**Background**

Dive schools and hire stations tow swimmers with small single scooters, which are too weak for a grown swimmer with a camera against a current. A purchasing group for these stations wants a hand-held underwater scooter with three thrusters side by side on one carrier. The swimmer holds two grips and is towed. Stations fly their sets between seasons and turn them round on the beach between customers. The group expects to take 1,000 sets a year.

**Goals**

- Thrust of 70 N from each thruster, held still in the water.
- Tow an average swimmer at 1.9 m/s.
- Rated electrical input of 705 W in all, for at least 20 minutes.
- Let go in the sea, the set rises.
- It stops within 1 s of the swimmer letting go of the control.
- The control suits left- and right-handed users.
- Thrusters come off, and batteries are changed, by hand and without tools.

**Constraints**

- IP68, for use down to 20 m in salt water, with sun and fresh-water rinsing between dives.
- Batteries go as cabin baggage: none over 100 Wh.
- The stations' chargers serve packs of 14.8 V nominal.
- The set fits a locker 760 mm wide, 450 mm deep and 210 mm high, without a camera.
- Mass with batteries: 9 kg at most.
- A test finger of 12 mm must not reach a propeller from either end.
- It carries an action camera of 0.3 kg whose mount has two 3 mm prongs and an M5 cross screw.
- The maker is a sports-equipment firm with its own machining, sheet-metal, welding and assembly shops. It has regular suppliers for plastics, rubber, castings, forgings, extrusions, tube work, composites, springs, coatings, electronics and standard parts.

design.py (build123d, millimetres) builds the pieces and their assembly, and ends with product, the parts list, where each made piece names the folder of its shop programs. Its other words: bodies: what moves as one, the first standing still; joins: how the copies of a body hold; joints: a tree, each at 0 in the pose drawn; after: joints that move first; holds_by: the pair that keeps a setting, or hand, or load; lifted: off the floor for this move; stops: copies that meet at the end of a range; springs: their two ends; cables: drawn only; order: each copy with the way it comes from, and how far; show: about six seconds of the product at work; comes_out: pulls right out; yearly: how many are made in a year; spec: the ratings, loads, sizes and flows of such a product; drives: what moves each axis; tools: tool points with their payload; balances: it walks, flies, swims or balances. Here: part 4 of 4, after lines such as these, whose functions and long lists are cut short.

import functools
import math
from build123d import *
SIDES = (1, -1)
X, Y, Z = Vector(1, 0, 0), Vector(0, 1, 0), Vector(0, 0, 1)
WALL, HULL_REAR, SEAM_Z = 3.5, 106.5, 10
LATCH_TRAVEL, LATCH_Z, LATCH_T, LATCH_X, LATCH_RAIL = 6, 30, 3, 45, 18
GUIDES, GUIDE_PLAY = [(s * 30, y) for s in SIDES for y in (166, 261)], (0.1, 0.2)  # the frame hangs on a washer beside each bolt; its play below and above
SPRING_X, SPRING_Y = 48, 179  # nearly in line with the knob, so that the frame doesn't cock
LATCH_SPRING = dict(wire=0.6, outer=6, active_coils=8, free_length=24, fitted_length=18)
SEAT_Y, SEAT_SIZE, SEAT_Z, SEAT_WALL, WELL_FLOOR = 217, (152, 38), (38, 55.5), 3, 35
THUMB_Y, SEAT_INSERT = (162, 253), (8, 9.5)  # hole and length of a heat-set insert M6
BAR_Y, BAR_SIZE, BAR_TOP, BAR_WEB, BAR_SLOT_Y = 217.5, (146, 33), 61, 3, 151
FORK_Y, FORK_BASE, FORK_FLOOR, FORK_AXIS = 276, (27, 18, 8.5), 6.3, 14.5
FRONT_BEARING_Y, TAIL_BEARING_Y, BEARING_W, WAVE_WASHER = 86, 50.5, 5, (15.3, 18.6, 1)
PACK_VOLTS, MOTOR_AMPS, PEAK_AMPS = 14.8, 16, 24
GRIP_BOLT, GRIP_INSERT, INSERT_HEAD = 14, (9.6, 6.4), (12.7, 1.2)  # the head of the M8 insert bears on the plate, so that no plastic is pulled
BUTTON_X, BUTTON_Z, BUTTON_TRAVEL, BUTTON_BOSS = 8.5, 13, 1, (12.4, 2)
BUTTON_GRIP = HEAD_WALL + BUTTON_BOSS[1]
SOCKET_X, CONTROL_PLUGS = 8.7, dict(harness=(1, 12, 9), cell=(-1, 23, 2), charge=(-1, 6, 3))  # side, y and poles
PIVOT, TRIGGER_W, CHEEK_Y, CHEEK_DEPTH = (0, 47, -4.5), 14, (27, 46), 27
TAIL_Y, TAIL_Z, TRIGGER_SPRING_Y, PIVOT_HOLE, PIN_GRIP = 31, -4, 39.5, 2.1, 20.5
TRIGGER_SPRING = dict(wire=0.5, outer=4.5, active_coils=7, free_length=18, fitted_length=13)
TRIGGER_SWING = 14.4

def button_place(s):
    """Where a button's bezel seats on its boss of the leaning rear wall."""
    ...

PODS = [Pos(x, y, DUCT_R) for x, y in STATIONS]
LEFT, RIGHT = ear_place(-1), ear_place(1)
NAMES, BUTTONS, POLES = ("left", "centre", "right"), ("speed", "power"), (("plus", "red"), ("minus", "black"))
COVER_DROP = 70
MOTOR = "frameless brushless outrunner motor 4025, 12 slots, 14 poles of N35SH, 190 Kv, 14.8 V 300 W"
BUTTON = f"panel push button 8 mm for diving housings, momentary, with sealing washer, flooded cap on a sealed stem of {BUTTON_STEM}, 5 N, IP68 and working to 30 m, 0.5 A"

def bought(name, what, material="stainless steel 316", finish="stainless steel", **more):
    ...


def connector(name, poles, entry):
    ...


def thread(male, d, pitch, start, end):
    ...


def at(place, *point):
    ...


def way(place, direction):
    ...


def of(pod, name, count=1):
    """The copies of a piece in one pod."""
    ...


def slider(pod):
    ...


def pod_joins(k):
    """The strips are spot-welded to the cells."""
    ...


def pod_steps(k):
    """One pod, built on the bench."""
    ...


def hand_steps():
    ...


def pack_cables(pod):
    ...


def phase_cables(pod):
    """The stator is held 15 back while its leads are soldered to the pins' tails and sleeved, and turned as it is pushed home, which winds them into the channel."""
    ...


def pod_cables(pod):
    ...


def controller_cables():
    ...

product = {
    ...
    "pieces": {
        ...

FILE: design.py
        **bought("Duct screw", "TAPPING 2.2x13"),
        **bought("Protection board screw", "TAPPING 2.2x6.5"),
        **bought("Controller board screw", "TAPPING 2.2x6.5"),
        **bought("Driver screw", "ISO7045 M3x8"),
        **bought("Motor screw", "ISO4762 M2.5x25"),  # a dry nylon patch locks the thread and keeps the sea out of it; liquid threadlocker would crack the tail cone
        **bought("Compression limiter", "headed compression limiter for M2.5, 2.7 x 4 x 20, head 5.2 x 0.6, A4", grams=1.1),
        **bought("Vent screw", "ISO7045 M5x12"),
        **bought("Vent seal", "bonded seal M5, 5.7 x 10 x 1, stainless ring with a nitrile lip", grams=0.3),
        **bought("Grip bolt", f"ISO4017 M8x{GRIP_BOLT}"),
        **bought("Camera nut", "ISO4032 M5"),
        **bought("Propeller nut", "ISO7040 M6"),
        **bought("Propeller washer", "ISO7089 M6"),
        **bought("Latch washer", "large washer ISO7093 M3, 9 x 0.8, A4", grams=0.35),
        **bought("Thumb screw", "D-ring thumb screw M6 x 14, A4", grams=6, threads=[thread(True, 6, 1, Z * -2, Z * -14)]),
        **bought("Seat insert", "knurled heat-set insert M6 x 9.5, for a hole of 8.0", "brass C360", "brass", grams=2.1, threads=[thread(False, 6, 1, Z * 0, Z * -SEAT_INSERT[1])]),
        **bought("Grip insert", "headed, knurled heat-set insert M8 x 6.4, head 12.7, for a hole of 9.6", grams=2.2, threads=[thread(False, 8, 1.25, Z * 0, Z * GRIP_INSERT[1])]),
        **bought("Drive pin", "ISO2338 3x12"),
        **bought("Motor dowel", "ISO2338 3x24"),
        **bought("Trigger pin", "clevis pin 2 x 22 with head and groove, A4", grams=0.6),
        **bought("Trigger clip", "DIN6799 1.5"),
        **bought("Wave washer", "wave spring washer for a bearing seat of 19, 18.6 x 15.3 x 0.25, 25 N at a height of 1", "stainless spring steel 301", grams=0.17, flexible=True),
        **bought("Thrust bearing inner", "BEARING 686", "stainless steel 420"),
        **bought("Thrust bearing outer", "BEARING 686", "stainless steel 420"),
        **bought("Shaft bearing inner", "BEARING 6800", "stainless steel 420"),
        **bought("Shaft bearing outer", "BEARING 6800", "stainless steel 420"),
        **bought("Stator", MOTOR, "electrical steel M270-35A", "copper", grams=150),
        **bought("Magnet ring", MOTOR, "steel C45", "nickel", grams=88),
        **bought("Lip seal", "rotary shaft seal 10 x 20 x 5, 3 bar, NBR, stainless spring", "rubber NBR", "black rubber", grams=2.5),
        **bought("Base O ring", "ORING 65x2", "rubber NBR", "black rubber"),
        **bought("Can O ring", "ORING 46x1.5", "rubber NBR", "black rubber"),
        **bought("Dock lip seal", "U-cup piston seal 7 x 10 x 2.1, NBR, single-acting: tight to 10 bar on its lips, lets 0.2 bar pass from its heel", "rubber NBR", "black rubber", grams=0.1),
        **bought("Pack O ring", "O-ring 70 x 2, NBR 70 Shore, laid round the lid's spigot", "rubber NBR", "black rubber", grams=0.9),
        **bought("Grip O ring", "ORING 27x2", "rubber EPDM", "black rubber"),
        **bought("Controller gasket", "O-ring 74 x 2, silicone 50 Shore, laid in the lid's groove", "silicone", "black rubber", grams=0.9),
        **bought("Post O ring", "ORING 3.5x1.5", "rubber NBR", "black rubber"),
        **bought("Relief valve", "screw-in pressure relief valve M8 x 1 with its seal, opens outward at 0.7 bar, tight against 5 bar of water", grams=4, threads=[thread(True, 8, 1, Z * 0, Z * -6)]),
        **bought("Pack cushion", "self-adhesive foam tape, 62 x 36 x 0.8", "foam", "black rubber", grams=0.3),
        **bought("Cover pad", "self-adhesive pad of soft open-cell foam, 26 x 26 x 8, 7 kPa at a quarter", "foam", "black rubber", grams=0.4),
        **bought("Contact pin", "feed-through contact pin 4 x 34 with a flange, gold-plated, 40 A", "brass C360", "gold", grams=4),
        **bought("Contact socket", "sprung contact socket 4 mm with a solder tail, closed, gold-plated, 40 A", "brass C360", "gold", grams=1.9),
        **bought("Phase pin", "bullet contact 4 mm, male, with a solder tail 3.2 x 13.5, gold-plated, 40 A", "brass C360", "gold", grams=2.6),
        **bought("Phase bush", "spacer sleeve 3.2 x 6 x 6, nylon", "PA6", "white plastic", grams=0.14),
        **bought("Board socket", "sprung contact socket 4 mm for circuit boards, gold-plated, 40 A", "brass C360", "gold", grams=0.8),
        **connector("Signal", 6, "top"),
        **connector("Harness", CONTROL_PLUGS["harness"][2], "side"),
        **connector("Supply", CONTROL_PLUGS["cell"][2], "side"),
        **connector("Lid", CONTROL_PLUGS["charge"][2], "side"),
        **bought("Potting", "flexible marine epoxy potting compound, 0.5 mL", "epoxy", "black plastic", grams=0.6),  # the cup is primed, and the leads are insulated with PVC, to which it bonds
        **bought("Phase potting", "epoxy potting compound, 0.12 mL", "epoxy", "black plastic", grams=0.15),
        **bought("Sensor potting", "epoxy potting compound, 0.15 mL", "epoxy", "black plastic", grams=0.2),

        **bought("Magnet potting", "epoxy potting compound, a drop", "epoxy", "black plastic", grams=0.02),
        **bought("Dock magnet", "MAGNET 10x5", "NdFeB", "nickel"),
        **bought("Charging magnet", "MAGNET 5x3", "NdFeB", "nickel"),
        **bought("Pod aerial", "three-axis receiving coil, 7.2 mH an axis, 125 kHz, potted 18 x 8 with its leads", "epoxy", "black plastic", grams=4),
        **bought("Controller aerial", "ferrite rod aerial 6 x 30, 125 kHz", "ferrite", "copper", grams=4.5),
        **bought("Thermal pad", "self-adhesive thermal gap pad 32 x 7 x 2.5, 6 W/mK", "silicone", "#8fa6c4 rubber", grams=1.6),
        **bought("Driver spacer", "spacer sleeve 3.2 x 6 x 2, nylon", "PA6", "white plastic", grams=0.05),
        **bought("Status lamp", "green LED 3 mm, 2.1 V 20 mA, potted in a boot with its leads, IP68", "epoxy", "clear", grams=0.4),
        **bought("Cell", "flat-top lithium-ion cell for welded packs, 18.4 x 65, steel can, 3.7 V, 2.2 Ah, 10 A", "steel DC01", "#3f8fc9 paint", grams=47),  # size 18650; four in series and three in parallel give 98 Wh
        **bought("Cell insulator", "self-adhesive fish paper insulator 0.25, three rings in a row", "card", "#5f8f6a plastic", grams=0.2),
        **bought("Series strip", "welding strip 0.3 x 10 x 107.5, nickel-plated steel", "steel DC01", "nickel", grams=2.5),
        **bought("Pole strip", "welding strip 0.3 x 10 x 49, nickel-plated steel", "steel DC01", "nickel", grams=1.2),
        **bought("Bridge strip", "welding strip in ladder form 0.3 x 29.5 x 49, nickel-plated steel", "steel DC01", "nickel", grams=3),
        **bought("Thermistor", "NTC thermistor 10 k, film type, with leads", "epoxy", "black plastic", grams=0.3),
        **bought("Controller cell", "lithium polymer pouch cell 502030, 3.7 V, 250 mAh, with protection board and thermistor", "aluminium", "aluminium", grams=5.5),
        **bought("Trigger sensor", "Hall switch A1123, open drain, 4 x 3 x 1.6, 3 to 24 V, 4 mA", "epoxy", "black plastic", grams=0.1),
        **bought("Trigger magnet", "MAGNET 4x3", "NdFeB", "nickel"),
        **bought("Charging pin", "charging contact pin 2 x 6, gold-plated", "brass C360", "gold", grams=0.2),
        **bought("Light pipe", "light pipe 2.5 x 12", "PC", "clear", grams=0.1),
        **bought("Button body", BUTTON, grams=3.5, threads=[thread(True, 8, 0.75, Z * 0, Z * -12)]),
        **bought("Button plunger", BUTTON, grams=0.8),
        **bought("Button nut", BUTTON, grams=0.5, threads=[thread(False, 8, 0.75, Z * -BUTTON_GRIP, Z * (-BUTTON_GRIP - 2))]),
    },
    "bodies": {
        # Pods, packs and grips are listed with the frame; in use they come off by hand (thumb screws, a pull forward, a twist of the grip)
        "frame": ["Carrier plate-1"],
        **{f"{side} rotor": [copy for name in ("Shaft", "Rotor hub", "Magnet ring", "Thrust bearing inner", "Shaft bearing inner", "Drive pin", "Propeller", "Propeller washer", "Propeller nut")
                             for copy in of(k, name)] for k, side in enumerate(NAMES)},
        **{f"{side} slider": slider(k) for k, side in enumerate(NAMES)},
        **{f"{side} belly": of(k, "Battery cover") + of(k, "Belly float") + of(k, "Cover pad", 2) for k, side in enumerate(NAMES)},
        "trigger lever": ["Trigger-1", "Trigger magnet-1", "Magnet potting-1"],
        **{f"{name} plunger": [f"Button plunger-{k + 1}"] for k, name in enumerate(BUTTONS)},
    },
    "joins": [*[join for k in range(3) for join in pod_joins(k)],
              ["Grip insert-1", "Grip cap-1", "press"], ["Grip insert-2", "Controller tub-1", "press"],  # knurled, and sunk in hot
              *[[f"Grip bolt-{n}", f"Grip core-{n}", "glue"] for n in (1, 2)], *[[f"Grip sleeve-{n}", f"Grip core-{n}", "glue"] for n in (1, 2)],
              *[[f"{name}-{n}", "Controller lid-1", "glue"] for name in ("Charging pin", "Charging magnet", "Light pipe") for n in (1, 2)],
              ["Controller cell-1", "Controller board-1", "glue"], ["Controller aerial-1", "Controller tub-1", "glue"], ["Trigger sensor-1", "Controller tub-1", "glue"],
              ["Sensor potting-1", "Controller tub-1", "glue"], *[[f"{name} socket-1", "Controller board-1", "solder"] for name in ("Harness", "Supply", "Lid")],
              ["Trigger magnet-1", "Trigger-1", "glue"], ["Magnet potting-1", "Trigger-1", "glue"]],
    "joints": [*[{"name": f"{side} propeller", "type": "hinge", "on": "frame", "moves": f"{side} rotor", "at": at(pod, 0, FRONT_BEARING_Y, 0), "axis": list(-Y)} for side, pod in zip(NAMES, PODS)],
               *[{"name": f"{side} latch", "type": "slide", "on": "frame", "moves": f"{side} slider", "at": at(pod, *GUIDES[0], LATCH_Z), "axis": list(Y), "range": [0, LATCH_TRAVEL]} for side, pod in zip(NAMES, PODS)],
               # Once its latch is drawn back the pads throw the cover out, and it lifts off; the pack is then drawn forward off its contacts.
               *[{"name": f"{side} cover", "type": "slide", "on": "frame", "moves": f"{side} belly", "at": at(PODS[k], 0, SEAT_Y, SEAM_Z), "axis": list(-Z), "range": [0, COVER_DROP],
                  "after": {f"{side} latch": LATCH_TRAVEL}, "comes_out": True, "lifted": True, "holds_by": of(k, "Latch frame") + of(k, "Battery cover")} for k, side in enumerate(NAMES)],
               *[{"name": f"{name} button", "type": "slide", "on": "frame", "moves": f"{name} plunger", "at": at(RIGHT * button_place(s), 0, 0, 0), "axis": way(RIGHT * button_place(s), -Z),
                  "range": [0, BUTTON_TRAVEL]} for s, name in zip(SIDES, BUTTONS)],
               {"name": "trigger", "type": "hinge", "on": "frame", "moves": "trigger lever", "at": at(RIGHT, *PIVOT), "axis": way(RIGHT, -X), "range": [0, TRIGGER_SWING]}],
    "stops": [*[{"joint": f"{side} latch", "at": end, "between": of(k, "Latch frame") + of(k, "Hull")} for k, side in enumerate(NAMES) for end in (0, LATCH_TRAVEL)],
              *[{"joint": "trigger", "at": end, "between": ["Trigger-1", "Controller tub-1"]} for end in (0, TRIGGER_SWING)]],
    "springs": [*[{"copy": f"Latch spring-{k + 1}", "from": ["frame", at(pod, SPRING_X, SPRING_Y + LATCH_SPRING["fitted_length"], LATCH_Z + LATCH_T / 2)],
                   "to": [f"{NAMES[k]} slider", at(pod, SPRING_X, SPRING_Y, LATCH_Z + LATCH_T / 2)]} for k, pod in enumerate(PODS)],
                {"copy": "Trigger spring-1", "from": ["frame", at(RIGHT, 0, TRIGGER_SPRING_Y, 0)], "to": ["trigger lever", at(RIGHT, 0, TRIGGER_SPRING_Y, -TRIGGER_SPRING["fitted_length"])]}],
    # Direct drive: 190 Kv gives 0.05 N m an ampere. Under way the propeller takes 0.76 N m and 16 A at 2300 rpm; held still in the water it gets 17.5 A, to which the driver limits the mean current, and which is probably too little for 70 N.
    "drives": [{"joint": f"{side} propeller", "by": of(k, "Stator") + of(k, "Magnet ring"), "rated": 0.8, "peak": 1.2, "speed": 2300 * 6, "brake": False} for k, side in enumerate(NAMES)],
    "tools": [{"on": "Camera fork-2", "at": at(PODS[1], 0, FORK_Y, BAR_TOP + FORK_AXIS), "payload_kg": 0.3}],
    "balances": True,  # it swims
    # Each pod, pack rail: twelve cells, 14.8 V, 16 A (24 A peak) > pole strips > protection board (fuse, switch, three taps, thermistor) > sockets > pins > sockets of the driver board.
    # The pack's switch is on only while the dock's magnet closes its reed contact.
    # Each pod, 3.3 V rail: regulator on the driver board, 20 mA, for microcontroller, receiver and current amplifier. Asleep, the pod takes 0.6 mA.
    # Motor: three half bridges over one shunt, which cuts each pulse at 24 A > three potted pins in the motor base. Aerial and status lamp: six leads from one plug, through the potted cup.
    # Controller rail: pouch cell, 3.7 V, 100 mA, charged from the two pins at 5 V. One plug carries both buttons (inputs), the trigger's Hall switch (an input) and the aerial (a full bridge).
    # Stop: the trigger is a dead man's switch. A pod runs only while it hears its own controller's code; when that ends, it turns its gates off.
    # The controller sends only while the Hall switch's line is low with the switch fed, and high with it unfed, 50 times a second: a dead rail, a broken lead, a short or a leak stops the pods.
    # There are no brakes, encoders or fans.
    "cables": [*[wire for pod in PODS for wire in phase_cables(pod) + pod_cables(pod) + pack_cables(pod)], *controller_cables()],
    # Inside a pack the leads are soldered to the board before the lid goes on, and the motor's leads to their pins before the stator is pushed home
    "order": [*[step for k in range(3) for step in pod_steps(k)], *hand_steps()],
    "show": [{"move": {"trigger": TRIGGER_SWING}, "seconds": 0.6},
             {"move": {f"{side} propeller": 540 for side in NAMES}, "seconds": 1.8, "steady": True},
             {"move": {f"{side} propeller": 2160 for side in NAMES}, "seconds": 3, "steady": True},
             {"move": {"trigger": 0}, "seconds": 0.6}],
    "spec": {"grams": 8000, "size": [687, 403, None], "volts": PACK_VOLTS, "watts": 705, "ip": 68,
             "loads": [{"on": f"Propeller-{k + 1}", "newtons": 70, "way": list(Y)} for k in range(3)]},
}
